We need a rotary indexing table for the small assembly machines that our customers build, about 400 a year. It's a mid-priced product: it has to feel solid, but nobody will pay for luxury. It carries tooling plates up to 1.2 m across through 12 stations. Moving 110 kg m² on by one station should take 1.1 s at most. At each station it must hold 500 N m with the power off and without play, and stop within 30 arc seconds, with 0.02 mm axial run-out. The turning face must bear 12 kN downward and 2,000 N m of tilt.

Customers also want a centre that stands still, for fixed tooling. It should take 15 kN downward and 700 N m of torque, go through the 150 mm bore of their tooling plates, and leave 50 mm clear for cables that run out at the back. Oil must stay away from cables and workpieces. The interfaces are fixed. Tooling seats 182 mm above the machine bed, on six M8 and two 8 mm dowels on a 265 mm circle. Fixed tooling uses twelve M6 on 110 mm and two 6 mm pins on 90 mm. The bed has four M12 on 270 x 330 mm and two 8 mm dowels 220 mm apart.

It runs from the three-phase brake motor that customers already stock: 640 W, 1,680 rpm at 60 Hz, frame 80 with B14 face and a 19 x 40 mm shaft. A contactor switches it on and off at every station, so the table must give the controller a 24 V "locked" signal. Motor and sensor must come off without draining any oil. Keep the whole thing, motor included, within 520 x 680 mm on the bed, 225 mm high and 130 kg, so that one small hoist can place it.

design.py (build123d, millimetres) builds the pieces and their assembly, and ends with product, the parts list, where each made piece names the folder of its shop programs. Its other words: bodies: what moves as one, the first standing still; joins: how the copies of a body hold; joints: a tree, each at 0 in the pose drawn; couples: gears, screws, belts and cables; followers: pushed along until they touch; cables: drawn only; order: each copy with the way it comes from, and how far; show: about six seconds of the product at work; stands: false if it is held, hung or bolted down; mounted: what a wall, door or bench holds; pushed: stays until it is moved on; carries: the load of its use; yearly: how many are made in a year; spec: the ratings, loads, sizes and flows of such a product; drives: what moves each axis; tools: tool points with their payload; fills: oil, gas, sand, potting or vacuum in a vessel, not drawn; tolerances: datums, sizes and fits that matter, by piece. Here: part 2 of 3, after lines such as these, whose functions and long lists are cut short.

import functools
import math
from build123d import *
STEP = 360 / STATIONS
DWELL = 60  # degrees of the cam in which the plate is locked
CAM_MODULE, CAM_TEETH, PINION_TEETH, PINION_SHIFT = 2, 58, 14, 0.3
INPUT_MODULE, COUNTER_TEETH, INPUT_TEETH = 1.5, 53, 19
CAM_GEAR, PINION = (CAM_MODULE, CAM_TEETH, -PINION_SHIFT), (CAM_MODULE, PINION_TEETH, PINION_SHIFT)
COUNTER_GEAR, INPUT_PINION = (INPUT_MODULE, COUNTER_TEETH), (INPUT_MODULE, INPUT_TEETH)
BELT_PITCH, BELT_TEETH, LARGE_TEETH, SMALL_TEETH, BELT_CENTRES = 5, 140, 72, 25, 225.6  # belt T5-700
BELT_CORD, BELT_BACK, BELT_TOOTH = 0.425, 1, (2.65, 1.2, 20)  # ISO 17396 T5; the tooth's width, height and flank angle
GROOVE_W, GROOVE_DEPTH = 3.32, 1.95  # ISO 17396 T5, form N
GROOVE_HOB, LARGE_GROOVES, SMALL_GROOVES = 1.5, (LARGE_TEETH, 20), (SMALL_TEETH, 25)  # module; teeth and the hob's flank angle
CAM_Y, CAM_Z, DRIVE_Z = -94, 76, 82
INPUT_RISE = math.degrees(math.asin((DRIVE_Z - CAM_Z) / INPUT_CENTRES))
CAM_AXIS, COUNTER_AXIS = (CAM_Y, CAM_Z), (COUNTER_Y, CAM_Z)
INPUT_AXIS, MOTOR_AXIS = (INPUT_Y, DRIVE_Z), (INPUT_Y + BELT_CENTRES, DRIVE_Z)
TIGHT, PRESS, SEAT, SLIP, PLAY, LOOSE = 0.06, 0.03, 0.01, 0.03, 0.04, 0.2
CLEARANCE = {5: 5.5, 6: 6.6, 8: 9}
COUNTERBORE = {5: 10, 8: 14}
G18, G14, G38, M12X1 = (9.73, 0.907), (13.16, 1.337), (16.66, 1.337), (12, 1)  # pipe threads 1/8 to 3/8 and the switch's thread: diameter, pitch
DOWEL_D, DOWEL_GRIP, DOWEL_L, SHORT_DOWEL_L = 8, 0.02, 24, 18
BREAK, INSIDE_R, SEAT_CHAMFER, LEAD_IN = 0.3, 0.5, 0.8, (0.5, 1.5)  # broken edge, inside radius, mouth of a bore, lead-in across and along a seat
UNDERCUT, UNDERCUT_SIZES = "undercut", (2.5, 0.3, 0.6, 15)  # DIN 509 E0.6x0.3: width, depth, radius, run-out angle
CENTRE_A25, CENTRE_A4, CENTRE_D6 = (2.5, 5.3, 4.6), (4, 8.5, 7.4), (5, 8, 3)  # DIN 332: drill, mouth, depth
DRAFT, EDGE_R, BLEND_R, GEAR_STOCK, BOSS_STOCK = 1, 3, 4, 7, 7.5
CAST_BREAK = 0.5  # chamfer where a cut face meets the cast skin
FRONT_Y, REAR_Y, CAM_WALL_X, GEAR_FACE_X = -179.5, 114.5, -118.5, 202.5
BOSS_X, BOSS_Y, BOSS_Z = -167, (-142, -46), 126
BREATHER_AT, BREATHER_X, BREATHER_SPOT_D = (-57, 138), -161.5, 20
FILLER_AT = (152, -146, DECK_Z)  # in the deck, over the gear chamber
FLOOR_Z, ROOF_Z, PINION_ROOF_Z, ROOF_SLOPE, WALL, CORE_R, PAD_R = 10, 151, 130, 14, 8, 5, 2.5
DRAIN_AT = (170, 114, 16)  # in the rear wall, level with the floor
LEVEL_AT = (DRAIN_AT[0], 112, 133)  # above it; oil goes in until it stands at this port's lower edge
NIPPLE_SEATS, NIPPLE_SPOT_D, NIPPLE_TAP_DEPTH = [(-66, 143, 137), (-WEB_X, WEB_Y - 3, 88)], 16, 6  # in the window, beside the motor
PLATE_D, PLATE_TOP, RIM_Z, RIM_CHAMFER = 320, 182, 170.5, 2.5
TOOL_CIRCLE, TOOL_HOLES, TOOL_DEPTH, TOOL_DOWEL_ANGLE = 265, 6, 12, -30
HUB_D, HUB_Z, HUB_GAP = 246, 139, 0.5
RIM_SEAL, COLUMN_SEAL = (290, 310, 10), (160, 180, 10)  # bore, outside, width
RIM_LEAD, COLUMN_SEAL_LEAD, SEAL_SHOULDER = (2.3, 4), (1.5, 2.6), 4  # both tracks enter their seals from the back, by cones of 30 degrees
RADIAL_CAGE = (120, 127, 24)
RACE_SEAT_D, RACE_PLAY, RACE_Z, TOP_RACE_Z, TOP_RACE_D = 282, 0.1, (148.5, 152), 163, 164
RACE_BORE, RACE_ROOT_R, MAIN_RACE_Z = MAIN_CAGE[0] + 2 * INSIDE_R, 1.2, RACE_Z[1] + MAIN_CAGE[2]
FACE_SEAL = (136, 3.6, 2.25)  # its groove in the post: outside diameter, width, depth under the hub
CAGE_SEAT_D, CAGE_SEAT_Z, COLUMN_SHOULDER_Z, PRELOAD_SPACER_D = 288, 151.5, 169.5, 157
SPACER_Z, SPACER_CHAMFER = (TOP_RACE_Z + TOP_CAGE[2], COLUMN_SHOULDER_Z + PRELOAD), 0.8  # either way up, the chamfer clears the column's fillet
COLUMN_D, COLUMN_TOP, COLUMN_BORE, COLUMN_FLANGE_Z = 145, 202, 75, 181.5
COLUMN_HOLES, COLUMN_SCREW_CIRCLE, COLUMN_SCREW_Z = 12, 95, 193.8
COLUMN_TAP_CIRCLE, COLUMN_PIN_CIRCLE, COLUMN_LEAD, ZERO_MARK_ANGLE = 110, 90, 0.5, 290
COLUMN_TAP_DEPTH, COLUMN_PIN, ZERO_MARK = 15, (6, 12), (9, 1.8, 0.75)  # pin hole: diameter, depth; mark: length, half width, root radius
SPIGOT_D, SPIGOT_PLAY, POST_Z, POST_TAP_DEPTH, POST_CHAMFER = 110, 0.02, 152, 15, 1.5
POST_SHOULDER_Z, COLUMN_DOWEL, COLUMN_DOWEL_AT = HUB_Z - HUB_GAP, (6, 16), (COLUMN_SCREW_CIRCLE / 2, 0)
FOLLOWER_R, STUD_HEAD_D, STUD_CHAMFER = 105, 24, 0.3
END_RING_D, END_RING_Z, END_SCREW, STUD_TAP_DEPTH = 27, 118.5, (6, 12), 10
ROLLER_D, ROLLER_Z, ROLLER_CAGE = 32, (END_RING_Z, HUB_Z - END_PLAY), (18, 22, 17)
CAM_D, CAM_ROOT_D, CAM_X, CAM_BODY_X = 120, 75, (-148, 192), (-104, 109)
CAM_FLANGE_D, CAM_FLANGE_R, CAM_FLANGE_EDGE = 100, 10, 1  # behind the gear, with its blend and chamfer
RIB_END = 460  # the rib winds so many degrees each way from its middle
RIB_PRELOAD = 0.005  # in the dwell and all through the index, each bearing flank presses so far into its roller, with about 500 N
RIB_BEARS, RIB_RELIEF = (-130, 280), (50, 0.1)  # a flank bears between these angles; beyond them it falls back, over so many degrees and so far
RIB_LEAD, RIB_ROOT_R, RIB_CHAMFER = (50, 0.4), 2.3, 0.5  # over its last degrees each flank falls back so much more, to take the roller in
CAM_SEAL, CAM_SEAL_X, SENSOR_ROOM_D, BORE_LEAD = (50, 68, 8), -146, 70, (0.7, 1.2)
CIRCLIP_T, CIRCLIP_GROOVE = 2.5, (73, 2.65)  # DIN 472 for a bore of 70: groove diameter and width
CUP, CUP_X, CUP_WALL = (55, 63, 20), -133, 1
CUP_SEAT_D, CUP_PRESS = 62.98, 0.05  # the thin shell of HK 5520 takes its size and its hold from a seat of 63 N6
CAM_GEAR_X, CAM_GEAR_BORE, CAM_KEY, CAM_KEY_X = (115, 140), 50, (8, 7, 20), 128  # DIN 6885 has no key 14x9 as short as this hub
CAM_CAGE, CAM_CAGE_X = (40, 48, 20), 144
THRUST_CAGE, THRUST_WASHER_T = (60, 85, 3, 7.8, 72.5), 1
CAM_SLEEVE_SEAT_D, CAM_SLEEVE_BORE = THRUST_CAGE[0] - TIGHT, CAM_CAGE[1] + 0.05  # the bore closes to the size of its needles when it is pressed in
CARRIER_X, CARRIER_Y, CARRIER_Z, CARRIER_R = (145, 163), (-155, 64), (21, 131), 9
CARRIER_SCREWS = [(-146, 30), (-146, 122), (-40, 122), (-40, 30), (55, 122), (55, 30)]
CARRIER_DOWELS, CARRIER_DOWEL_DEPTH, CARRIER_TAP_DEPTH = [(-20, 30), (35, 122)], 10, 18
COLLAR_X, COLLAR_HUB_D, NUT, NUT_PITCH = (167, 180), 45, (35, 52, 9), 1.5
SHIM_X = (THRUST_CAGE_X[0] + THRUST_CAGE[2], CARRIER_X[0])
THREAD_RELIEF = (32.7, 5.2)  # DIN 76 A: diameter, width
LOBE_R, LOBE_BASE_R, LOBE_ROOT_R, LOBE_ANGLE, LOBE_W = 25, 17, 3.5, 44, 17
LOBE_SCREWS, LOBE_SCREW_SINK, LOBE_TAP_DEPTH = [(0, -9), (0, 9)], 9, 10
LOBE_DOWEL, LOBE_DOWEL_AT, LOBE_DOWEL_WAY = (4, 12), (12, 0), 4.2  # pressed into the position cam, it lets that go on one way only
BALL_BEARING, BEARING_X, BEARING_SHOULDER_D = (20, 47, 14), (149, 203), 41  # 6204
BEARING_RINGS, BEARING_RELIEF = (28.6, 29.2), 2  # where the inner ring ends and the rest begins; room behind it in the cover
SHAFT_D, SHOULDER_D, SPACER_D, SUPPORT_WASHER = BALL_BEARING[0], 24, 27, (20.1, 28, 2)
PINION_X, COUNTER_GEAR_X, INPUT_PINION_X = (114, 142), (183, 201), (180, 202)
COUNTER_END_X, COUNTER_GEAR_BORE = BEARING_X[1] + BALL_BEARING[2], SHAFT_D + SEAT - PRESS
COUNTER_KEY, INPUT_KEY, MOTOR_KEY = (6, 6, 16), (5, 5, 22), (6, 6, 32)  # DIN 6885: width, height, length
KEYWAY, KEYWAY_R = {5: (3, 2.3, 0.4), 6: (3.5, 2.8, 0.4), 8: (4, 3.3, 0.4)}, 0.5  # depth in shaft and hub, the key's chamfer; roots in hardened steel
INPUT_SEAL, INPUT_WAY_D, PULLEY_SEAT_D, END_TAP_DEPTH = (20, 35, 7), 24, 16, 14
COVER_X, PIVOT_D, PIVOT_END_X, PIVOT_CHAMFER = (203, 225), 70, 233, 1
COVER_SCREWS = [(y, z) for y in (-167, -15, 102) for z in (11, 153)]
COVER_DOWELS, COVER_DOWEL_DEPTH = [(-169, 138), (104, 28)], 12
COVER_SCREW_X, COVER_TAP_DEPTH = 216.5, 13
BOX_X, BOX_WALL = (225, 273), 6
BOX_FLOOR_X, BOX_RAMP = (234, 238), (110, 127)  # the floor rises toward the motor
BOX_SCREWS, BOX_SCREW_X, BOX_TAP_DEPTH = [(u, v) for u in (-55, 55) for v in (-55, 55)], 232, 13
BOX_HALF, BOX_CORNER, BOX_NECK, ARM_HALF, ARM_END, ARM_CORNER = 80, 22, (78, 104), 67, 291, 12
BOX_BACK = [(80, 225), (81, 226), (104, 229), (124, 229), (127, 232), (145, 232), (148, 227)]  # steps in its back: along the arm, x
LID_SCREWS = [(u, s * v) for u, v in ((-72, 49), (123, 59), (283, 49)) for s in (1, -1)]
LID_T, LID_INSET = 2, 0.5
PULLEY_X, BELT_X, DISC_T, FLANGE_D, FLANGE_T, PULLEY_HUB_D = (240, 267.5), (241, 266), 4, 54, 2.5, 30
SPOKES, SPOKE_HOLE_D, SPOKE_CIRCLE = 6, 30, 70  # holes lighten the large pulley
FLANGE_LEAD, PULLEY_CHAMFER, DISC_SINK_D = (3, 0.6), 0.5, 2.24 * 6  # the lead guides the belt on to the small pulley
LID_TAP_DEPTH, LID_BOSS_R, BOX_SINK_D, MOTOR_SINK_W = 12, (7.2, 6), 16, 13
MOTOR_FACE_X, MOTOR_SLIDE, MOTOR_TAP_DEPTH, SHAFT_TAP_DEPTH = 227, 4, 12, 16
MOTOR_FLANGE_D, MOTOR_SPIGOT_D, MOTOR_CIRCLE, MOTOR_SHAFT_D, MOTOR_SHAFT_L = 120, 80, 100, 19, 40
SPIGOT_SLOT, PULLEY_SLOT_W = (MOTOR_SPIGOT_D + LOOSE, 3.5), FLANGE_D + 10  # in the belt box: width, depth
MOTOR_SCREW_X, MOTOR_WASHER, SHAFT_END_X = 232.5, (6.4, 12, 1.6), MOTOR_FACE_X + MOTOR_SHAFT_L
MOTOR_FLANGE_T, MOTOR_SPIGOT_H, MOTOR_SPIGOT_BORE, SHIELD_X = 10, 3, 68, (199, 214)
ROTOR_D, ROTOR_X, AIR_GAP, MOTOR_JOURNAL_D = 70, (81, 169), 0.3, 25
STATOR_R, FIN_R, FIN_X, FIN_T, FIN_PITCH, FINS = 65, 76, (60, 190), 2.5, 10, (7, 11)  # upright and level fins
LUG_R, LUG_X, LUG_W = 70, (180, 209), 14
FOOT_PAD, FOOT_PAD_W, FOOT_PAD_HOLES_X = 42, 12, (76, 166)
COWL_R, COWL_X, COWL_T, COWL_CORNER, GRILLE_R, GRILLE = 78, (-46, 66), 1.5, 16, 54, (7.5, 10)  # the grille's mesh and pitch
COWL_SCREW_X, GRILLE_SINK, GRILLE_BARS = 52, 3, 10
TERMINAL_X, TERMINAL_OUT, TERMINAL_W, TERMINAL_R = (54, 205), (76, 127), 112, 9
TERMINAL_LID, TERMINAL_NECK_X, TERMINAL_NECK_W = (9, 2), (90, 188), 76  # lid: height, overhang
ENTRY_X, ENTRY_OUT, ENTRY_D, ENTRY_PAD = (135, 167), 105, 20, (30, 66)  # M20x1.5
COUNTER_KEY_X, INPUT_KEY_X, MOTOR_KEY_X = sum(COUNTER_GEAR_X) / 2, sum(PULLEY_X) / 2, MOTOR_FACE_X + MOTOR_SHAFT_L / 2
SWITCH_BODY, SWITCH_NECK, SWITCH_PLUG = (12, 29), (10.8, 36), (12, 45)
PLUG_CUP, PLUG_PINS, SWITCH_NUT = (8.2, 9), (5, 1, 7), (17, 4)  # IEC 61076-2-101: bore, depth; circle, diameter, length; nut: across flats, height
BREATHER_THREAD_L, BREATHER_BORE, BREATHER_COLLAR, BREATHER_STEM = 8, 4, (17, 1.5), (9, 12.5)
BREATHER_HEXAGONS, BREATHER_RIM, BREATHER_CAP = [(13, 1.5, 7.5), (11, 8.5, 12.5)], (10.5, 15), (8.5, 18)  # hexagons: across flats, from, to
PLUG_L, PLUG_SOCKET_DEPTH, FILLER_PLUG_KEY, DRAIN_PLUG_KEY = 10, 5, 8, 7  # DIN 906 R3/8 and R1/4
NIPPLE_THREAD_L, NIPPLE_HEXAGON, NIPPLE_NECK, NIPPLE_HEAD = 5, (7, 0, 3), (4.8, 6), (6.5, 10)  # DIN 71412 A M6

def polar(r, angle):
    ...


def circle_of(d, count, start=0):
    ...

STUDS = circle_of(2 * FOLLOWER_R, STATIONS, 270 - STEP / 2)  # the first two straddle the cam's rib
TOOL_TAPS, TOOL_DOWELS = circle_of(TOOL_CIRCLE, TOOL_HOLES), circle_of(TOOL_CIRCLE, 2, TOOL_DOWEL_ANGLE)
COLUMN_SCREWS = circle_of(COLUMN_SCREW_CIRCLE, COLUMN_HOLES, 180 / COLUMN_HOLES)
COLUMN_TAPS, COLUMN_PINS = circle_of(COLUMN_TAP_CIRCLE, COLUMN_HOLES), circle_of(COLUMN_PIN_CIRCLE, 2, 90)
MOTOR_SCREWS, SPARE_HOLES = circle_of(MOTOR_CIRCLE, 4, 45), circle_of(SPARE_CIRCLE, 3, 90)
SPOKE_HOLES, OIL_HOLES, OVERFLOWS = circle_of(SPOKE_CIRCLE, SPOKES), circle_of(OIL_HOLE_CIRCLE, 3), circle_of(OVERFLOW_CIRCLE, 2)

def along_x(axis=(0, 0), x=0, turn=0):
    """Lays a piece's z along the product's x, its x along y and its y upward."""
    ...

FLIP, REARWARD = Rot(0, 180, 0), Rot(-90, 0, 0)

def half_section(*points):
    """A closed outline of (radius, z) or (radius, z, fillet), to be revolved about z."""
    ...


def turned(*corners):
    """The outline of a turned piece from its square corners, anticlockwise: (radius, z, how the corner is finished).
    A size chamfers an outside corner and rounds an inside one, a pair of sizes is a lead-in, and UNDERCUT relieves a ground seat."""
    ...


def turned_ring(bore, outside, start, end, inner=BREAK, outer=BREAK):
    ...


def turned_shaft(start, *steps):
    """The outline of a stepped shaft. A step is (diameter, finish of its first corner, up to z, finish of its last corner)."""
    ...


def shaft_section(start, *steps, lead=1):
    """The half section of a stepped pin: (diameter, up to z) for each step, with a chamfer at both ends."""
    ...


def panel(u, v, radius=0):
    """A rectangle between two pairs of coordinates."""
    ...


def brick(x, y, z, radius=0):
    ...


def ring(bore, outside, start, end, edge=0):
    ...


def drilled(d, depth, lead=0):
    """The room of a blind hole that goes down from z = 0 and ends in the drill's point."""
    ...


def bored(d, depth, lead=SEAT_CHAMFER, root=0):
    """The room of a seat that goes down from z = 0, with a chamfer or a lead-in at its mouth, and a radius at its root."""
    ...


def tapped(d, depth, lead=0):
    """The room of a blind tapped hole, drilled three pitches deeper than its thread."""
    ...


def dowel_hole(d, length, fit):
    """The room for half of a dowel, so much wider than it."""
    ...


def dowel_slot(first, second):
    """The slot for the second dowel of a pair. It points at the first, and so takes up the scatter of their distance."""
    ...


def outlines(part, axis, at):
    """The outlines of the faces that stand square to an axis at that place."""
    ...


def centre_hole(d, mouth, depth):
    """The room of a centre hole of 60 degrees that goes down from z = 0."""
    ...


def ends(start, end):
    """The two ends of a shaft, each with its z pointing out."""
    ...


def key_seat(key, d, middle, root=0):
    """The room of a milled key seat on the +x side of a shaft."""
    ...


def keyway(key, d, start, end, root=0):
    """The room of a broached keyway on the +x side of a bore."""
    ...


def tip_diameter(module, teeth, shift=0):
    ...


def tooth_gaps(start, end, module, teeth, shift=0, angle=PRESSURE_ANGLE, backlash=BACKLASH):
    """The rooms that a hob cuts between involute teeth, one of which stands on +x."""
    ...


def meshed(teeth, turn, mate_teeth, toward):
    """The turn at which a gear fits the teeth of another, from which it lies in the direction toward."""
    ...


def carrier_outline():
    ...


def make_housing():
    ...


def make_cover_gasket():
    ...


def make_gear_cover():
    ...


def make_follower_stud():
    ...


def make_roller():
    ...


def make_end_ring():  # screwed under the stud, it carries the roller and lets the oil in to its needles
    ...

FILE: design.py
def thrust_race_outline():
    (low, high), bore, rim = RACE_Z, RACE_BORE / 2, (RACE_SEAT_D - RACE_PLAY) / 2
    return turned((bore, low, BREAK), (rim, low, RACE_ROOT_R), (rim, high, BREAK), (bore, high, BREAK))


def make_thrust_race():
    with BuildPart() as race:
        revolve(half_section(*thrust_race_outline()), Axis.Z)
    return race.part


def preload_spacer_outline():  # top race of the upper needles, ground to each table's measured gap and the preload, about 6 kN
    return turned_ring(RADIAL_CAGE[0] + LOOSE, PRELOAD_SPACER_D, *SPACER_Z, inner=SPACER_CHAMFER)


def make_preload_spacer():
    with BuildPart() as spacer:
        revolve(half_section(*preload_spacer_outline()), Axis.Z)
    return spacer.part


def column_outline():  # its socket is ground to the measured spigot
    bore, socket, race, flange, head = COLUMN_BORE / 2, SPIGOT_D / 2, RADIAL_CAGE[0] / 2, COLUMN_SEAL[0] / 2, COLUMN_D / 2
    foot_z = HUB_Z + 0.5
    return turned((bore, POST_Z, 0.5), (socket, POST_Z, INSIDE_R), (socket, foot_z, (0.8, 2)), (race, foot_z, (0.5, 1)),
                  (race, COLUMN_SHOULDER_Z, INSIDE_R), (flange, COLUMN_SHOULDER_Z, COLUMN_SEAL_LEAD), (flange, COLUMN_FLANGE_Z, 0.5),
                  (head, COLUMN_FLANGE_Z, 2), (head, COLUMN_TOP, 1.2), (bore, COLUMN_TOP, 1.2))


def zero_mark():
    """The room of a groove of 90 degrees with a round root, from its round end along +x."""
    length, half, root = ZERO_MARK
    with BuildPart() as mark:
        with BuildSketch(Plane.YZ) as vee:
            Polygon((-half, 0), (0, -half), (half, 0), align=None)
            fillet(vee.vertices().sort_by(Axis.Y)[0], root)
        extrude(amount=length)
        revolve(vee.sketch.face().split(Plane.XZ, Keep.BOTTOM), Axis.Z, 180)
    return mark.part


def make_column():
    with BuildPart() as column:
        revolve(half_section(*column_outline()), Axis.Z)
        with Locations((0, 0, COLUMN_TOP)):
            with Locations(COLUMN_SCREWS):
                Hole(CLEARANCE[8] / 2)
                add(bored(COUNTERBORE[8], COLUMN_TOP - COLUMN_SCREW_Z, BREAK, INSIDE_R), mode=Mode.SUBTRACT)
            with Locations(COLUMN_TAPS):
                add(tapped(6, COLUMN_TAP_DEPTH, COLUMN_LEAD), mode=Mode.SUBTRACT)
            with Locations(COLUMN_PINS):
                add(drilled(*COLUMN_PIN, COLUMN_LEAD), mode=Mode.SUBTRACT)
            with PolarLocations(COLUMN_D / 2 - ZERO_MARK[0], 1, ZERO_MARK_ANGLE):
                add(zero_mark(), mode=Mode.SUBTRACT)
        with Locations(Pos(*COLUMN_DOWEL_AT, POST_Z) * FLIP):
            add(dowel_hole(*COLUMN_DOWEL, SEAT), mode=Mode.SUBTRACT)
    return column.part


# ================================================================ barrel cam and its bearings
def plate_angle(cam_angle):
    """The plate's turn for a turn of the cam from the middle of a dwell: the modified sine law."""
    turns, rest = divmod(cam_angle, 360)
    u = math.pi * min(max((rest - DWELL / 2) / (360 - DWELL), 0), 1)
    if math.pi / 8 < u < 7 * math.pi / 8:
        rise = 2 + u - 9 / 4 * math.sin((math.pi + 4 * u) / 3)
    else:
        rise = (4 if u > math.pi / 2 else 0) + u - math.sin(4 * u) / 4
    return STEP * (turns + rise / (4 + math.pi))


def rib_flank(cam_angle, r, side):
    """Where the rib's flank lies along the cam, at radius r of the section that is on top at cam_angle:
    the nearest that the roller on that side (-1 or 1) comes while the section passes it."""
    def roller_edge(angle):
        swing = math.radians(min(max(plate_angle(angle) + side * STEP / 2, -1.5 * STEP), 1.5 * STEP))
        aside = CAM_Y + FOLLOWER_R * math.cos(swing) - r * math.sin(math.radians(angle - cam_angle))
        chord = (ROLLER_D / 2) ** 2 - aside ** 2
        return side * FOLLOWER_R * math.sin(swing) - math.sqrt(chord) if chord > 0 else math.inf

    nearest = cam_angle
    for step in (5, 0.5, 0.05):
        nearest = min([nearest + step * k for k in range(-10, 11)], key=roller_edge)
    return side * roller_edge(nearest)


def rib_relief(cam_angle, side):
    """How far a flank stands back from its roller. The rib is always held from both sides, yet no roller touches both walls of its groove."""
    def eased(past, ramp):
        return math.sin(math.pi / 2 * min(max(past, 0) / ramp, 1)) ** 2

    (first, last), (ramp, relief), (lead_ramp, lead) = RIB_BEARS, RIB_RELIEF, RIB_LEAD
    idle = relief * eased(max(first - side * cam_angle, side * cam_angle - last), ramp)
    return idle + lead * max(1 - (RIB_END - abs(cam_angle)) / lead_ramp, 0) ** 2 - RIB_PRELOAD


def rib_side(cam_angle, side):
    """One side of the rib's section from inside the shaft to beyond the tip: root radius, flank, chamfer."""
    foot, tip = CAM_ROOT_D / 2 + 0.9 * RIB_ROOT_R, CAM_D / 2 - RIB_CHAMFER
    radii = [foot + (tip - foot) * k / 4 for k in range(5)]
    flank = [Vector(*polar(r, 90 - cam_angle), rib_flank(cam_angle, r, side) - side * rib_relief(cam_angle, side)) for r in radii]
    outward, aside = Vector(polar(1, 90 - cam_angle)), Vector(0, 0, side)
    root = [flank[0] + aside * (RIB_ROOT_R - along) - outward * down for along, down in (polar(RIB_ROOT_R, 90), polar(RIB_ROOT_R, 45))]
    return [Edge.make_spline([*root, flank[0]], parameters=[0, 1, 2]), Edge.make_spline(flank, parameters=radii),
            Edge.make_line(flank[-1], flank[-1] + (outward - aside) * 3 * RIB_CHAMFER)]


def rib_section(cam_angle):
    low, high = rib_side(cam_angle, -1), rib_side(cam_angle, 1)
    return Wire([*low, Edge.make_line(low[-1] @ 1, high[-1] @ 1), *high[::-1], Edge.make_line(high[0] @ 0, low[0] @ 0)])


def cam_outline(body=()):
    """The shaft under the rib; other steps may stand for its body."""
    (relief_d, relief_w), thread_x = THREAD_RELIEF, COLLAR_X[1] - 1
    return turned_shaft(CAM_X[0], (CAM_SEAL[0], (1, 2.5), CUP_X - 2, UNDERCUT), (CUP[0], LEAD_IN, CAM_BODY_X[0], UNDERCUT),
                        *(body or [(CAM_ROOT_D, 1, CAM_BODY_X[1], CAM_FLANGE_R)]), (CAM_FLANGE_D, CAM_FLANGE_EDGE, CAM_GEAR_X[0], 0.5),
                        (CAM_GEAR_BORE + PRESS, UNDERCUT, CAM_GEAR_X[1], (BREAK, 1)),
                        (COLLAR_HUB_D, INSIDE_R, CAM_CAGE_X - BREAK, BREAK), (CAM_CAGE[0], INSIDE_R, CAM_CAGE_X + CAM_CAGE[2], (BREAK, 1)),
                        (NUT[0] - SLIP, INSIDE_R, thread_x - relief_w, BREAK), (relief_d, 0.8, thread_x, 0),
                        (NUT[0], ((NUT[0] - relief_d) / 2, 2), CAM_X[1], NUT_PITCH))


def make_barrel_cam():
    # The rib runs between its rollers without play, and both flanks are finished after nitriding.
    # The dwell is ground; the spirals are lapped, as the shop has no cam grinder
    with BuildPart() as cam:
        add(Solid.make_loft([rib_section(angle) for angle in range(-RIB_END, RIB_END + 1, 5)]))
        add(ring(0, CAM_D, *CAM_BODY_X), mode=Mode.INTERSECT)
        revolve(half_section(*cam_outline()), Axis.Z)
        add(key_seat(CAM_KEY, CAM_GEAR_BORE, CAM_KEY_X), mode=Mode.SUBTRACT)
        with Locations(ends(*CAM_X)):
            add(centre_hole(*CENTRE_A4), mode=Mode.SUBTRACT)
        with Locations(ends(*CAM_X)[0]):
            with Locations(LOBE_SCREWS):
                add(tapped(5, LOBE_TAP_DEPTH), mode=Mode.SUBTRACT)
            with Locations(LOBE_DOWEL_AT):
                add(bored(LOBE_DOWEL_WAY, LOBE_DOWEL[1] / 2 + 1, BREAK), mode=Mode.SUBTRACT)
    return cam.part


def cam_gear_outline():
    return turned_ring(CAM_GEAR_BORE, tip_diameter(*CAM_GEAR), *CAM_GEAR_X, inner=SEAT_CHAMFER, outer=0.5)


def make_cam_gear():  # its outer face is a race of the inner thrust cage
    with BuildPart() as gear:
        revolve(half_section(*cam_gear_outline()), Axis.Z)
        add(tooth_gaps(*CAM_GEAR_X, *CAM_GEAR), mode=Mode.SUBTRACT)
        add(keyway(CAM_KEY, CAM_GEAR_BORE, *CAM_GEAR_X, KEYWAY_R), mode=Mode.SUBTRACT)
    return gear.part


def station_shim_outline():  # the other race of that cage, ground to fit: 0.01 of its thickness turns the stations by 20 arc seconds
    return turned_ring(THRUST_CAGE[0] + LOOSE, THRUST_CAGE[1], *SHIM_X)


def make_station_shim():
    with BuildPart() as shim:
        revolve(half_section(*station_shim_outline()), Axis.Z)
    return shim.part


def make_position_cam():
    with BuildPart() as cam:
        with BuildSketch() as outline:
            Circle(LOBE_R)
            Polygon((0, 0), polar(2 * LOBE_R, -LOBE_ANGLE / 2), polar(2 * LOBE_R, LOBE_ANGLE / 2), align=None, mode=Mode.INTERSECT)
            Circle(LOBE_BASE_R)
            fillet(outline.vertices().filter_by(lambda v: 0 < v.X < LOBE_BASE_R), LOBE_ROOT_R)
        extrude(amount=LOBE_W)
        with Locations([(*at, LOBE_W) for at in LOBE_SCREWS]):
            CounterBoreHole(CLEARANCE[5] / 2, COUNTERBORE[5] / 2, LOBE_SCREW_SINK)
        with Locations(LOBE_DOWEL_AT):
            Hole((LOBE_DOWEL[0] - DOWEL_GRIP) / 2)
    return cam.part


def make_bearing_plate():
    with BuildPart() as plate:
        with BuildSketch(Plane.XY.offset(CARRIER_X[0])):
            add(carrier_outline())
            with Locations(COUNTER_AXIS, INPUT_AXIS):
                Circle(BEARING_SHOULDER_D / 2, mode=Mode.SUBTRACT)
            with Locations(CARRIER_SCREWS):
                Circle(CLEARANCE[8] / 2, mode=Mode.SUBTRACT)
            with Locations(CARRIER_DOWELS[0]):
                Circle(DOWEL_D / 2, mode=Mode.SUBTRACT)
            add(dowel_slot(*CARRIER_DOWELS), mode=Mode.SUBTRACT)
        extrude(amount=CARRIER_X[1] - CARRIER_X[0])
        with Locations([(*axis, CARRIER_X[1]) for axis in (COUNTER_AXIS, INPUT_AXIS)]):  # housing seats 6204
            add(bored(*BALL_BEARING[1:]), mode=Mode.SUBTRACT)
        with Locations((*CAM_AXIS, CARRIER_X[1])):
            add(bored(CAM_SLEEVE_SEAT_D, CARRIER_X[1] - CARRIER_X[0]), mode=Mode.SUBTRACT)
    return plate.part


def bearing_sleeve_outline():  # outer race of the radial needles and pilot of both thrust cages
    return turned_ring(CAM_SLEEVE_BORE, THRUST_CAGE[0], CAM_GEAR_X[1] + 0.5, COLLAR_X[0] - 0.5, inner=0.5, outer=(BREAK, 0.8))


def make_bearing_sleeve():
    with BuildPart() as sleeve:
        revolve(half_section(*bearing_sleeve_outline()), Axis.Z)
    return sleeve.part


def thrust_collar_outline():  # race of the outer thrust cage; its hub guides the radial cage
    (face, back), bore, hub, rim, nose = COLLAR_X, NUT[0] / 2, COLLAR_HUB_D / 2, THRUST_CAGE[1] / 2, CAM_CAGE_X + CAM_CAGE[2] + BREAK
    return turned((bore, nose, 0.5), (hub, nose, BREAK), (hub, face, 1), (rim, face, 0.5), (rim, back, 0.5), (bore, back, 0.5))


def make_thrust_collar():
    with BuildPart() as collar:
        revolve(half_section(*thrust_collar_outline()), Axis.Z)
    return collar.part


# ================================================================ gear shafts
def countershaft_outline():
    return turned_shaft(PINION_X[0], (tip_diameter(*PINION), 0.5, PINION_X[1], 0.5), (SHOULDER_D, 0.8, BEARING_X[0], BREAK),
                        (SHAFT_D + SEAT, UNDERCUT, COUNTER_END_X, LEAD_IN))


def make_countershaft():
    with BuildPart() as shaft:
        revolve(half_section(*countershaft_outline()), Axis.Z)
        add(tooth_gaps(PINION_X[0], BEARING_X[0], *PINION), mode=Mode.SUBTRACT)
        add(key_seat(COUNTER_KEY, SHAFT_D, COUNTER_KEY_X, KEYWAY_R), mode=Mode.SUBTRACT)
        with Locations(ends(PINION_X[0], COUNTER_END_X)):
            add(centre_hole(*CENTRE_A25), mode=Mode.SUBTRACT)
    return shaft.part


def gear_spacer_outline():
    return turned_ring(SHAFT_D + LOOSE, SPACER_D, CARRIER_X[1], COUNTER_GEAR_X[0])


def make_gear_spacer():
    with BuildPart() as spacer:
        revolve(half_section(*gear_spacer_outline()), Axis.Z)
    return spacer.part


def counter_gear_outline():
    return turned_ring(COUNTER_GEAR_BORE, tip_diameter(*COUNTER_GEAR), *COUNTER_GEAR_X, inner=0.5, outer=0.5)


def make_counter_gear():
    with BuildPart() as gear:
        revolve(half_section(*counter_gear_outline()), Axis.Z)
        add(tooth_gaps(*COUNTER_GEAR_X, *COUNTER_GEAR), mode=Mode.SUBTRACT)
        add(keyway(COUNTER_KEY, SHAFT_D, *COUNTER_GEAR_X, KEYWAY_R), mode=Mode.SUBTRACT)
    return gear.part


def input_shaft_outline():
    return turned_shaft(BEARING_X[0], (SHAFT_D + SEAT, LEAD_IN, CARRIER_X[1], UNDERCUT), (SHOULDER_D, BREAK, INPUT_PINION_X[0], 0.8),
                        (tip_diameter(*INPUT_PINION), 0.5, INPUT_PINION_X[1], 0.5), (SHOULDER_D, INSIDE_R, BEARING_X[1], BREAK),
                        (SHAFT_D + SEAT, UNDERCUT, PULLEY_X[0], LEAD_IN), (PULLEY_SEAT_D + SEAT, INSIDE_R, SHAFT_END_X, 0.5))

def make_input_shaft():
    with BuildPart() as shaft:
        revolve(half_section(*input_shaft_outline()), Axis.Z)
        add(tooth_gaps(CARRIER_X[1], BEARING_X[1], *INPUT_PINION), mode=Mode.SUBTRACT)
        add(key_seat(INPUT_KEY, PULLEY_SEAT_D, INPUT_KEY_X, KEYWAY_R), mode=Mode.SUBTRACT)
        inner_end, pulley_end = ends(BEARING_X[0], SHAFT_END_X)
        with Locations(inner_end):
            add(centre_hole(*CENTRE_A25), mode=Mode.SUBTRACT)
        with Locations(pulley_end):
            add([tapped(6, END_TAP_DEPTH), centre_hole(*CENTRE_D6)], mode=Mode.SUBTRACT)
    return shaft.part


# ================================================================ belt drive
def box_outline(inset=0):
    """The belt box seen along the shafts, about the input shaft."""
    upper = [(ARM_END, ARM_HALF - ARM_CORNER), (ARM_END - ARM_CORNER, ARM_HALF), (BOX_NECK[1], ARM_HALF), (BOX_NECK[0], BOX_HALF),
             (BOX_CORNER - BOX_HALF, BOX_HALF), (-BOX_HALF, BOX_HALF - BOX_CORNER)]
    with BuildSketch() as sketch:
        Polygon(*upper, *[(u, -v) for u, v in reversed(upper)], align=None)
        if inset:
            offset(amount=-inset, kind=Kind.INTERSECTION)
    return sketch.sketch


def belt_box_outside():
    back, rim = BOX_X
    with BuildPart() as box:
        with BuildSketch(Plane.XY.offset(rim)) as outline:
            add(box_outline())
            fillet(outline.vertices(), EDGE_R)
        extrude(amount=back - rim)
        draft(box.faces().filter_by(Plane.XY, reverse=True), Plane.XY.offset(rim), -DRAFT)
        with BuildSketch(Plane.XZ) as steps:
            Polygon(*BOX_BACK, (ARM_END, MOTOR_FACE_X), (ARM_END, back), align=None)
            fillet(steps.vertices().filter_by(lambda corner: corner.Y > MOTOR_FACE_X), EDGE_R)
        extrude(amount=BOX_HALF, both=True, mode=Mode.SUBTRACT)
    return box.part


def belt_room():  # the core of the belt box, which leaves a boss for each screw of the cover
    rim, (near, far) = BOX_X[1], BOX_FLOOR_X
    with BuildPart() as room:
        with BuildSketch(Plane.XY.offset(rim)) as outline:
            add(box_outline(BOX_WALL))
            fillet(outline.vertices(), CORE_R)
        extrude(amount=near - rim)
        draft(room.faces().filter_by(Plane.XY, reverse=True), Plane.XY.offset(rim), -1.5 * DRAFT)
        with BuildSketch(Plane.XZ):
            Polygon((BOX_RAMP[0], near), (ARM_END, near), (ARM_END, far), (BOX_RAMP[1], far), align=None)
        extrude(amount=BOX_HALF, both=True, mode=Mode.SUBTRACT)
        fillet(room.edges().filter_by_position(Axis.Z, near - 0.1, far + 0.1), EDGE_R)
        with Locations([(*at, rim) for at in LID_SCREWS]):
            Cone(*LID_BOSS_R, rim - BOX_X[0], align=(Align.CENTER, Align.CENTER, Align.MAX), mode=Mode.SUBTRACT)
    return room.part


def make_belt_box():
    (back, rim), motor = BOX_X, (BELT_CENTRES, 0)
    with BuildPart() as box:
        add(belt_box_outside())
        motor_seat = outlines(box, Axis.Z, MOTOR_FACE_X).edges().sort_by(Axis.X)[1:]
        chamfer(outlines(box, Axis.Z, rim).edges() + motor_seat, CAST_BREAK)
        add(belt_room(), mode=Mode.SUBTRACT)
        add(ring(0, PIVOT_D, back, rim), mode=Mode.SUBTRACT)
        with Locations(BOX_SCREWS):
            add(ring(0, CLEARANCE[8], back, rim), mode=Mode.SUBTRACT)
            add(ring(0, BOX_SINK_D, BOX_SCREW_X, rim), mode=Mode.SUBTRACT)
        with Locations([(*at, rim) for at in LID_SCREWS]):
            add(tapped(5, LID_TAP_DEPTH), mode=Mode.SUBTRACT)
        # IEC 80 B14 seat, drawn out into slots to tension the belt
        for width, end in ((SPIGOT_SLOT[0], MOTOR_FACE_X + SPIGOT_SLOT[1]), (PULLEY_SLOT_W, rim)):
            with BuildSketch(Plane.XY.offset(back)):
                with Locations(motor):
                    SlotCenterToCenter(2 * MOTOR_SLIDE, width)
            extrude(amount=end - back, mode=Mode.SUBTRACT)
        for width, start in ((CLEARANCE[6], back), (MOTOR_SINK_W, MOTOR_SCREW_X)):
            with BuildSketch(Plane.XY.offset(start)):
                with Locations(motor):
                    with Locations(MOTOR_SCREWS):
                        SlotCenterToCenter(2 * MOTOR_SLIDE, width)
            extrude(amount=rim - start, mode=Mode.SUBTRACT)
        with Locations(motor):
            with Locations(SPARE_HOLES):
                add(ring(0, 4, back, BOX_FLOOR_X[1]), mode=Mode.SUBTRACT)
    return box.part


def make_belt_cover():
    with BuildPart() as cover:
        with BuildSketch() as outline:
            add(box_outline(LID_INSET))
            fillet(outline.vertices(), EDGE_R)
            with Locations(LID_SCREWS):
                Circle(CLEARANCE[5] / 2, mode=Mode.SUBTRACT)
        extrude(amount=LID_T)
        chamfer(cover.faces().sort_by(Axis.Z)[-1].outer_wire().edges(), BREAK)
    return cover.part


def pitch_radius(teeth):
    return teeth * BELT_PITCH / 2 / math.pi


def pulley_grooves(teeth, angle):
    """How a hob of the nearest module is set to cut T5 grooves: module, teeth, shift, its flank angle, and backlash."""
    rim, pressure, rolling_r = pitch_radius(teeth) - BELT_CORD, math.radians(angle), GROOVE_HOB * teeth / 2
    shift = 1.25 + (rim - GROOVE_DEPTH - rolling_r) / GROOVE_HOB
    roll = math.acos(rolling_r * math.cos(pressure) / rim)
    half_tooth = math.pi / teeth - GROOVE_W / 2 / rim + math.tan(roll) - roll - math.tan(pressure) + pressure
    return GROOVE_HOB, teeth, shift, angle, GROOVE_HOB * (math.pi / 2 + 2 * shift * math.tan(pressure)) - 2 * rolling_r * half_tooth


def pulley_outline(teeth, bore):
    return turned_ring(bore, 2 * (pitch_radius(teeth) - BELT_CORD), *PULLEY_X, inner=PULLEY_CHAMFER)


def pulley(grooves, key, bore):
    with BuildPart() as part:
        revolve(half_section(*pulley_outline(grooves[0], bore)), Axis.Z)
        add(tooth_gaps(*PULLEY_X, *pulley_grooves(*grooves)), mode=Mode.SUBTRACT)
        add(keyway(key, bore, *PULLEY_X), mode=Mode.SUBTRACT)
    return part.part


def make_large_pulley():
    with BuildPart() as part:
        add(pulley(LARGE_GROOVES, INPUT_KEY, PULLEY_SEAT_D))
        with Locations([(*at, PULLEY_X[1]) for at in SPOKE_HOLES]):
            Hole(SPOKE_HOLE_D / 2)
    return part.part


def make_small_pulley():
    return pulley(SMALL_GROOVES, MOTOR_KEY, MOTOR_SHAFT_D)


def belt_flange_outline():  # clamped between the small pulley and the motor shaft's shoulder
    bore, hub, rim, back = MOTOR_SHAFT_D / 2, PULLEY_HUB_D / 2, FLANGE_D / 2, PULLEY_X[0] - FLANGE_T
    return turned((bore, MOTOR_FACE_X, 0.5), (hub, MOTOR_FACE_X, 0.5), (hub, back, 0.8), (rim, back, BREAK),
                  (rim, PULLEY_X[0], FLANGE_LEAD), (bore, PULLEY_X[0], 0.5))


def make_belt_flange():
    with BuildPart() as flange:
        revolve(half_section(*belt_flange_outline()), Axis.Z)
        add(keyway(MOTOR_KEY, MOTOR_SHAFT_D, MOTOR_FACE_X, PULLEY_X[0]), mode=Mode.SUBTRACT)
    return flange.part


def disc_outline(d, inner_edge=BREAK):
    """A retaining disc with the countersink for ISO 10642 M6."""
    bore, sink = CLEARANCE[6] / 2, DISC_SINK_D / 2
    return turned((bore, 0, 0), (d / 2, 0, inner_edge), (d / 2, DISC_T, 0.8), (bore, DISC_T, sink - bore))


def make_pulley_disc():
    with BuildPart() as disc:
        revolve(half_section(*disc_outline(PULLEY_HUB_D)), Axis.Z)
    return disc.part


def make_motor_disc():  # also the belt's outer flange
    with BuildPart() as disc:
        revolve(half_section(*disc_outline(FLANGE_D, FLANGE_LEAD)), Axis.Z)
    return disc.part


# ================================================================ bought parts
COUNTER_TURN = meshed(CAM_TEETH, 0, PINION_TEETH, 0)
INPUT_TURN = meshed(COUNTER_TEETH, COUNTER_TURN, INPUT_TEETH, INPUT_RISE)
LARGE_R, SMALL_R = pitch_radius(LARGE_TEETH), pitch_radius(SMALL_TEETH)
BELT_LEAVES = math.degrees(math.acos((LARGE_R - SMALL_R) / BELT_CENTRES))  # where the upper span touches both pulleys
BELT_SPAN = BELT_CENTRES * math.sin(math.radians(BELT_LEAVES))
LARGE_WRAP, SMALL_WRAP = LARGE_R * math.radians(360 - 2 * BELT_LEAVES), SMALL_R * math.radians(2 * BELT_LEAVES)
FIRST_TOOTH = (LARGE_R * math.radians(INPUT_TURN - BELT_LEAVES) + BELT_PITCH / 2) % BELT_PITCH
MOTOR_TURN = math.degrees((FIRST_TOOTH + BELT_PITCH / 2 - LARGE_WRAP - BELT_SPAN) % BELT_PITCH / SMALL_R) - BELT_LEAVES


def belt_loop(out):
    """The belt's path, so far outside its cords, from the top of the large pulley round."""
    small = (BELT_CENTRES, 0)
    with BuildLine() as loop:
        large_arc = CenterArc((0, 0), LARGE_R + out, BELT_LEAVES, 360 - 2 * BELT_LEAVES)
        small_arc = CenterArc(small, SMALL_R + out, -BELT_LEAVES, 2 * BELT_LEAVES)
        Line(large_arc @ 1, small_arc @ 0)
        Line(small_arc @ 1, large_arc @ 0)
    return Face(loop.wire())


def belt_tooth_place(run):
    """Where a tooth stands, so far along the cords; its x points outward."""
    legs = [(LARGE_WRAP, 0, LARGE_R, BELT_LEAVES, True), (BELT_SPAN, 0, LARGE_R, -BELT_LEAVES, False),
            (SMALL_WRAP, BELT_CENTRES, SMALL_R, -BELT_LEAVES, True), (math.inf, BELT_CENTRES, SMALL_R, BELT_LEAVES, False)]
    for length, centre, r, start, wraps in legs:
        if run < length:
            turn, straight = (math.degrees(run / r), 0) if wraps else (0, run)
            return Pos(centre, 0) * Rot(0, 0, start + turn) * Pos(r - BELT_CORD, straight)
        run -= length


def make_belt():
    width, height, angle = BELT_TOOTH
    root, tip = (width / 2 - depth * math.tan(math.radians(angle)) for depth in (0, height))
    with BuildPart() as belt:
        with BuildSketch(Plane.XY.offset(BELT_X[0])):
            add(belt_loop(BELT_BACK - BELT_CORD))
            add(belt_loop(-BELT_CORD), mode=Mode.SUBTRACT)
            with Locations([belt_tooth_place(FIRST_TOOTH + BELT_PITCH * k) for k in range(BELT_TEETH)]):
                Polygon((BELT_CORD, -root), (BELT_CORD, root), (0, root), (-height, tip), (-height, -tip), (0, -root), align=None)
        extrude(amount=BELT_X[1] - BELT_X[0])
    return belt.part


def terminal_box():
    """The motor's terminal box, with its lid and two blanked M20 entries on each side."""
    (inner, outer), (lid, overhang), half, neck = TERMINAL_OUT, TERMINAL_LID, TERMINAL_W / 2, TERMINAL_NECK_W / 2
    outline = panel((-half, half), TERMINAL_X, TERMINAL_R)
    with BuildPart() as box:
        with BuildSketch(Plane.YZ.offset(outer)):
            add(outline)
        extrude(amount=-lid)
        fillet(box.faces().sort_by(Axis.X)[-1].edges(), PAD_R)
        with BuildSketch(Plane.YZ.offset(inner)):
            add(outline)
            offset(amount=-overhang)
        extrude(amount=outer - lid - inner)
        add(brick((ROTOR_D / 2 + WALL, outer - lid), (-neck, neck), TERMINAL_NECK_X, BLEND_R))
        with BuildSketch(Plane.XZ):
            with Locations((ENTRY_OUT, sum(ENTRY_X) / 2)):
                RectangleRounded(*ENTRY_PAD, CORE_R)
        extrude(amount=half + 0.5, both=True)
        with Locations([Location((ENTRY_OUT, s * half, x), (-90 * s, 0, 0)) for s in (-1, 1) for x in ENTRY_X]):
            add(ring(0, ENTRY_D, -2.5, 1), mode=Mode.SUBTRACT)
        with Locations([along_x(tuple(corner.arc_center)[:2], outer) for corner in outline.edges().filter_by(GeomType.CIRCLE)]):
            add(button_screw(5, 10))
    return box.part


def fan_cowl():
    (end, mouth), (mesh, pitch) = COWL_X, GRILLE
    bars = [pitch * (k - (GRILLE_BARS - 1) / 2) for k in range(GRILLE_BARS)]
    with BuildPart() as cowl:
        revolve(half_section((0, end + GRILLE_SINK), (GRILLE_R + 1, end + GRILLE_SINK), (GRILLE_R + 5, end), (COWL_R, end, COWL_CORNER), (COWL_R, mouth),
                             (COWL_R - COWL_T, mouth), (COWL_R - COWL_T, FIN_X[0]), (0, FIN_X[0])), Axis.Z)
        with BuildSketch(Plane.XY.offset(end)):  # grille
            with Locations([(u, v) for u in bars for v in bars if 1.5 * pitch < math.hypot(u, v) < GRILLE_R]):
                Rectangle(mesh, mesh)
            Circle(GRILLE_R, mode=Mode.INTERSECT)
        extrude(amount=pitch, mode=Mode.SUBTRACT)
        with PolarLocations(COWL_R - BREAK, 4, 45):
            with Locations(along_x((0, COWL_SCREW_X))):
                add(button_screw(5, 10))
    return cowl.part


def make_motor_case():
    face, back, flange, spigot = MOTOR_FACE_X, MOTOR_FACE_X - MOTOR_FLANGE_T, MOTOR_FLANGE_D / 2, MOTOR_SPIGOT_D / 2
    with BuildPart() as case:
        revolve(half_section((0, FIN_X[0]), (STATOR_R, FIN_X[0]), (STATOR_R, SHIELD_X[0]), (flange - EDGE_R, SHIELD_X[1]), (flange - EDGE_R, back),
                             (flange, back), (flange, face), (spigot, face), (spigot, face + MOTOR_SPIGOT_H), (0, face + MOTOR_SPIGOT_H)), Axis.Z)
        add(ring(0, MOTOR_SPIGOT_BORE, face - 1, face + MOTOR_SPIGOT_H), mode=Mode.SUBTRACT)
        add(ring(0, MOTOR_JOURNAL_D, ROTOR_X[1], face), mode=Mode.SUBTRACT)
        add(ring(0, ROTOR_D + 2 * AIR_GAP, ROTOR_X[0] - 1, ROTOR_X[1] + 1), mode=Mode.SUBTRACT)
        with Locations([(*at, face) for at in MOTOR_SCREWS]):
            add(ring(0, 6, -MOTOR_TAP_DEPTH, 0), mode=Mode.SUBTRACT)
        with PolarLocations(LUG_R, 3, 90, 270):  # lugs and screws of the end shield
            add(brick((-LUG_W, LUG_W / 2), (-LUG_W / 2, LUG_W / 2), LUG_X, PAD_R))
            with Locations((0, 0, LUG_X[1])):
                add(cap_screw(5, 16))
        with BuildSketch(Plane.XY.offset(FIN_X[0])):  # cooling fins, and pads for feet
            with GridLocations(FIN_PITCH, 0, FINS[0], 1):
                Rectangle(FIN_T, 2 * COWL_R)
            with GridLocations(0, FIN_PITCH, 1, FINS[1]):
                Rectangle(2 * COWL_R, FIN_T)
            Circle(FIN_R, mode=Mode.INTERSECT)
            with GridLocations(2 * FOOT_PAD, 0, 2, 1):
                RectangleRounded(FOOT_PAD_W, 2 * STATOR_R, 2)
            Circle(STATOR_R - WALL, mode=Mode.SUBTRACT)
            Circle(COWL_R - COWL_T / 2, mode=Mode.INTERSECT)
        extrude(amount=FIN_X[1] - FIN_X[0])
        with Locations([Location((u, s * STATOR_R, x), (-90 * s, 0, 0)) for u in (-FOOT_PAD, FOOT_PAD) for s in (-1, 1) for x in FOOT_PAD_HOLES_X]):
            add(ring(0, 6, -WALL, 0), mode=Mode.SUBTRACT)
        add([terminal_box(), fan_cowl()])
    return case.part


def make_motor_shaft():
    with BuildPart() as shaft:
        revolve(shaft_section(ROTOR_X[0], (ROTOR_D, ROTOR_X[1]), (MOTOR_JOURNAL_D - PLAY, MOTOR_FACE_X), (MOTOR_SHAFT_D, SHAFT_END_X)), Axis.Z)
        add(key_seat(MOTOR_KEY, MOTOR_SHAFT_D, MOTOR_KEY_X), mode=Mode.SUBTRACT)
        with Locations((0, 0, SHAFT_END_X)):
            add(tapped(6, SHAFT_TAP_DEPTH), mode=Mode.SUBTRACT)
    return shaft.part


def make_switch():
    """Flush inductive switch M12x1 from its sensing face, with a four-pin M12 plug."""
    (circle, pin_d, pin_l), floor = PLUG_PINS, SWITCH_PLUG[1] - PLUG_CUP[1]
    with BuildPart() as switch:
        revolve(shaft_section(0, SWITCH_BODY, SWITCH_NECK, SWITCH_PLUG, lead=BREAK), Axis.Z)
        add(ring(0, PLUG_CUP[0], floor, SWITCH_PLUG[1]), mode=Mode.SUBTRACT)
        with Locations(circle_of(circle, 4, 45)):
            add(ring(0, pin_d, floor, floor + pin_l))
        with PolarLocations(SWITCH_NECK[0] / 2, 4, 45):  # lamp windows
            with Locations(along_x((0, (SWITCH_BODY[1] + SWITCH_NECK[1]) / 2))):
                Hole(1.2, 0.6)
    return switch.part


def hexagon(across, start, end):
    with BuildPart() as part:
        with BuildSketch(Plane.XY.offset(start)):
            RegularPolygon(across / 2, 6, major_radius=False)
        extrude(amount=end - start)
    return part.part


def chamfered_hexagon(across, start, end):
    with BuildPart() as part:
        add(hexagon(across, start, end))
        add(ring(0, 1.14 * across, start, end, edge=0.05 * across), mode=Mode.INTERSECT)
    return part.part


def make_switch_nut():
    with BuildPart() as nut:
        add(chamfered_hexagon(SWITCH_NUT[0], 0, SWITCH_NUT[1]))
        Hole(M12X1[0] / 2)
    return nut.part


def make_breather():
    with BuildPart() as breather:
        revolve(shaft_section(-BREATHER_THREAD_L, (G18[0], 0), BREATHER_COLLAR, BREATHER_STEM, BREATHER_RIM, BREATHER_CAP, lead=0.5), Axis.Z)
        add([chamfered_hexagon(*sizes) for sizes in BREATHER_HEXAGONS])
        add(ring(0, BREATHER_BORE, -BREATHER_THREAD_L, BREATHER_CAP[1] - 1), mode=Mode.SUBTRACT)
        with Locations(along_x((0, BREATHER_RIM[1] + 1))):  # the air leaves through the side of the cap
            Hole(0.5)
    return breather.part


def taper_plug(d, key):
    """DIN 906: it goes in flush."""
    with BuildPart() as plug:
        add(ring(0, d, -PLUG_L, 0, edge=0.6))
        add(hexagon(key, -PLUG_SOCKET_DEPTH, 0), mode=Mode.SUBTRACT)
    return plug.part


def make_oil_nipple():
    with BuildPart() as nipple:
        revolve(shaft_section(-NIPPLE_THREAD_L, (6, 0), NIPPLE_NECK, NIPPLE_HEAD), Axis.Z)
        add(chamfered_hexagon(*NIPPLE_HEXAGON))
        add(ring(0, 2, -NIPPLE_THREAD_L, NIPPLE_HEAD[1] - 1), mode=Mode.SUBTRACT)
    return nipple.part


def make_lock_nut():
    with BuildPart() as nut:
        add(ring(NUT[0], NUT[1], 0, NUT[2], edge=0.5))
        with PolarLocations(NUT[1] / 2, 4):
            Box(4, 5, 2 * NUT[2], mode=Mode.SUBTRACT)
    return nut.part


def shaft_seal(bore, outside, width):
    """DIN 3760 AS: open toward z = 0."""
    r, rim = bore / 2, outside / 2
    with BuildPart() as seal:
        revolve(half_section((rim, 0), (rim, width - 0.5), (rim - 0.5, width), (r + 3.5, width), (r + 2.5, width - 1.2), (r + 1.5, width - 1.2),
                             (r + 0.5, width - 0.5), (r, width - 1.5), (r + 1, width - 2.5), (r, 2.5), (r, 1.5),
                             (r + 1, 0.5), (r + 3, 0.5), (r + 3, width - 2.5), (rim - 2, width - 2.5), (rim - 2, 0)), Axis.Z)
    return seal.part


def make_face_seal():  # keeps the radial and the upper needles in oil
    """A PTFE cup, open toward the axis, whose spring presses its lips on the groove's floor and on the plate's hub."""
    outside, width, height = FACE_SEAL
    heel, lip, wall = outside / 2, outside / 2 - width + BREAK, 0.5
    with BuildPart() as seal:
        revolve(half_section((lip, 0), (heel, 0), (heel, height - LOOSE), (lip + wall, height), (lip, height), (lip, height - wall),
                             (heel - 2 * wall, height - wall - LOOSE), (heel - 2 * wall, wall), (lip, wall)), Axis.Z)
    return seal.part


def make_circlip():
    """DIN 472, as it lies in its groove."""
    outside = CIRCLIP_GROOVE[0] / 2
    with BuildPart() as clip:
        with BuildSketch():
            Circle(outside)
            with Locations((1.5, 0)):
                Circle(outside - 4.6, mode=Mode.SUBTRACT)
            with Locations([polar(outside - 4.5, side * 14) for side in (-1, 1)]):
                Circle(3.6)
                Circle(1.5, mode=Mode.SUBTRACT)
            Polygon((0, 0), polar(2 * outside, -8), polar(2 * outside, 8), align=None, mode=Mode.SUBTRACT)
        extrude(amount=CIRCLIP_T)
    return clip.part


def radial_cage(bore, outside, width):
    """DIN 5405-1: needles in their cage, without rings."""
    d, pitch_d = (outside - bore) / 2, (outside + bore) / 2
    with BuildPart() as cage:
        add(ring(pitch_d - d / 3, pitch_d + d / 2, 0, width))
        with PolarLocations(pitch_d / 2, 4 * round(pitch_d / d / 2)):
            add(ring(0, d - PLAY, 1.5, width - 1.5))  # the needles are thinner than the gap between the races by a little play
    return cage.part


def axial_cage(bore, outside, d, length, circle):
    """DIN 5405-2: needles that lie like spokes in a cage, which holds them captive and rides on them, clear of both races."""
    with BuildPart() as cage:
        add(ring(bore + LOOSE, outside - LOOSE, 0.2 * d, 0.8 * d))
        with PolarLocations(circle / 2, 4 * round(bore / d / 2.5)):
            with Locations(along_x((0, d / 2))):
                add(ring(0, d, -length / 2, length / 2, edge=BREAK))
    return cage.part


def make_drawn_cup():
    """DIN 618: a thin shell whose lips keep the needles and their cage."""
    bore, outside, width = CUP
    lip, track, shell = bore / 2 + 0.5, outside / 2 - CUP_WALL - 0.1, (CUP_SEAT_D + CUP_PRESS) / 2
    with BuildPart() as cup:
        revolve(half_section((lip, 0), (shell, 0, CUP_WALL), (shell, width, CUP_WALL), (lip, width), (lip, width - CUP_WALL),
                             (track, width - CUP_WALL), (track, CUP_WALL), (lip, CUP_WALL)), Axis.Z)
        add(radial_cage(bore, outside - 2 * CUP_WALL, width))
    return cup.part


def washer(bore, outside, thickness):
    return ring(bore, outside, 0, thickness)


def parallel_key(key, d, middle):
    """DIN 6885 A, as it lies in its seat."""
    with BuildPart() as part:
        add(key_seat(key, d, middle))
        chamfer(part.faces().filter_by(Axis.X).edges(), KEYWAY[key[0]][2])
    return part.part


def cap_screw(d, length, low_head=None):
    head, socket = {5: (8.5, 4), 6: (10, 5), 8: (13, 6)}[d]
    high = low_head or d
    with BuildPart() as screw:
        revolve(shaft_section(-length, (d, 0), (head, high), lead=0.6), Axis.Z)
        add(hexagon(socket, 0.45 * high, high), mode=Mode.SUBTRACT)
    return screw.part


def button_screw(d, length):
    head, socket = {5: (9.5, 3), 6: (10.5, 4)}[d]
    high = 0.55 * d
    with BuildPart() as screw:
        with BuildSketch(Plane.XZ):
            with BuildLine():
                side = Polyline((0.24 * head, high), (0, high), (0, -length), (d / 2 - 0.6, -length), (d / 2, 0.6 - length), (d / 2, 0),
                                (head / 2, 0), (head / 2, 0.15 * high))
                RadiusArc(side @ 0, side @ 1, head / 2)
            make_face()
        revolve(axis=Axis.Z)
        add(hexagon(socket, 0.4 * high, high), mode=Mode.SUBTRACT)
    return screw.part


def countersunk_screw(d, length):
    with BuildPart() as screw:
        revolve(half_section((0, 0), (0, -length), (d / 2 - 0.6, -length), (d / 2, 0.6 - length), (d / 2, -0.62 * d), (1.12 * d, 0)), Axis.Z)
        add(hexagon(4, -0.44 * d, 0), mode=Mode.SUBTRACT)
    return screw.part


def dowel(d=DOWEL_D, length=DOWEL_L):
    return ring(0, d, 0, length, edge=d / 10)


if __name__ == "__main__":
    cam, counter = along_x(CAM_AXIS), along_x(COUNTER_AXIS, turn=COUNTER_TURN)
    drive, rotor = along_x(INPUT_AXIS, turn=INPUT_TURN), along_x(MOTOR_AXIS, turn=MOTOR_TURN)
    box, motor = along_x(INPUT_AXIS), along_x(MOTOR_AXIS)
    sensor_face, cam_end = along_x(CAM_AXIS, BOSS_X) * FLIP, along_x(CAM_AXIS, CAM_X[0]) * FLIP
    followers = [Pos(*at) for at in STUDS]
    bearings = [along_x(axis, x) for axis in (COUNTER_AXIS, INPUT_AXIS) for x in BEARING_X]
    tool_dowels = [Pos(*at, PLATE_TOP - TOOL_DEPTH) for at in TOOL_DOWELS]
    motor_screws = [motor * Pos(*at, MOTOR_SCREW_X) for at in MOTOR_SCREWS]
    stud, needles, roller, end_ring = make_follower_stud(), radial_cage(*ROLLER_CAGE), make_roller(), make_end_ring()
    inner_ring = ring(SHAFT_D, BEARING_RINGS[0], 0, BALL_BEARING[2])
    outer_ring = ring(BEARING_RINGS[1], BALL_BEARING[1], 0, BALL_BEARING[2], edge=BREAK)
    end_screw, small_plug = countersunk_screw(*END_SCREW), taper_plug(G14[0], DRAIN_PLUG_KEY)
    thrust_bearing, thrust_washer = axial_cage(*THRUST_CAGE), washer(THRUST_CAGE[0] + LOOSE, THRUST_CAGE[1] - LOOSE, THRUST_WASHER_T)
    assembly = Compound(children=[
        Location() * make_housing(),  # Housing-1
        Pos(DRAIN_AT) * REARWARD * small_plug,  # Drain plug-1
        Pos(LEVEL_AT) * REARWARD * small_plug,  # Level plug-1
        Pos(FILLER_AT) * taper_plug(G38[0], FILLER_PLUG_KEY),  # Filler plug-1
        *[Pos(at) * REARWARD * make_oil_nipple() for at in NIPPLE_SEATS],  # Oil nipple
        along_x(BREATHER_AT, BREATHER_X) * FLIP * make_breather(),  # Breather-1
        along_x() * make_cover_gasket(),  # Cover gasket-1
        along_x() * make_gear_cover(),  # Gear cover-1
        *[along_x(at, COVER_SCREW_X) * cap_screw(8, 25) for at in COVER_SCREWS],  # Cover screw
        *[along_x(at, GEAR_FACE_X - COVER_DOWEL_DEPTH) * dowel() for at in COVER_DOWELS],  # Cover dowel
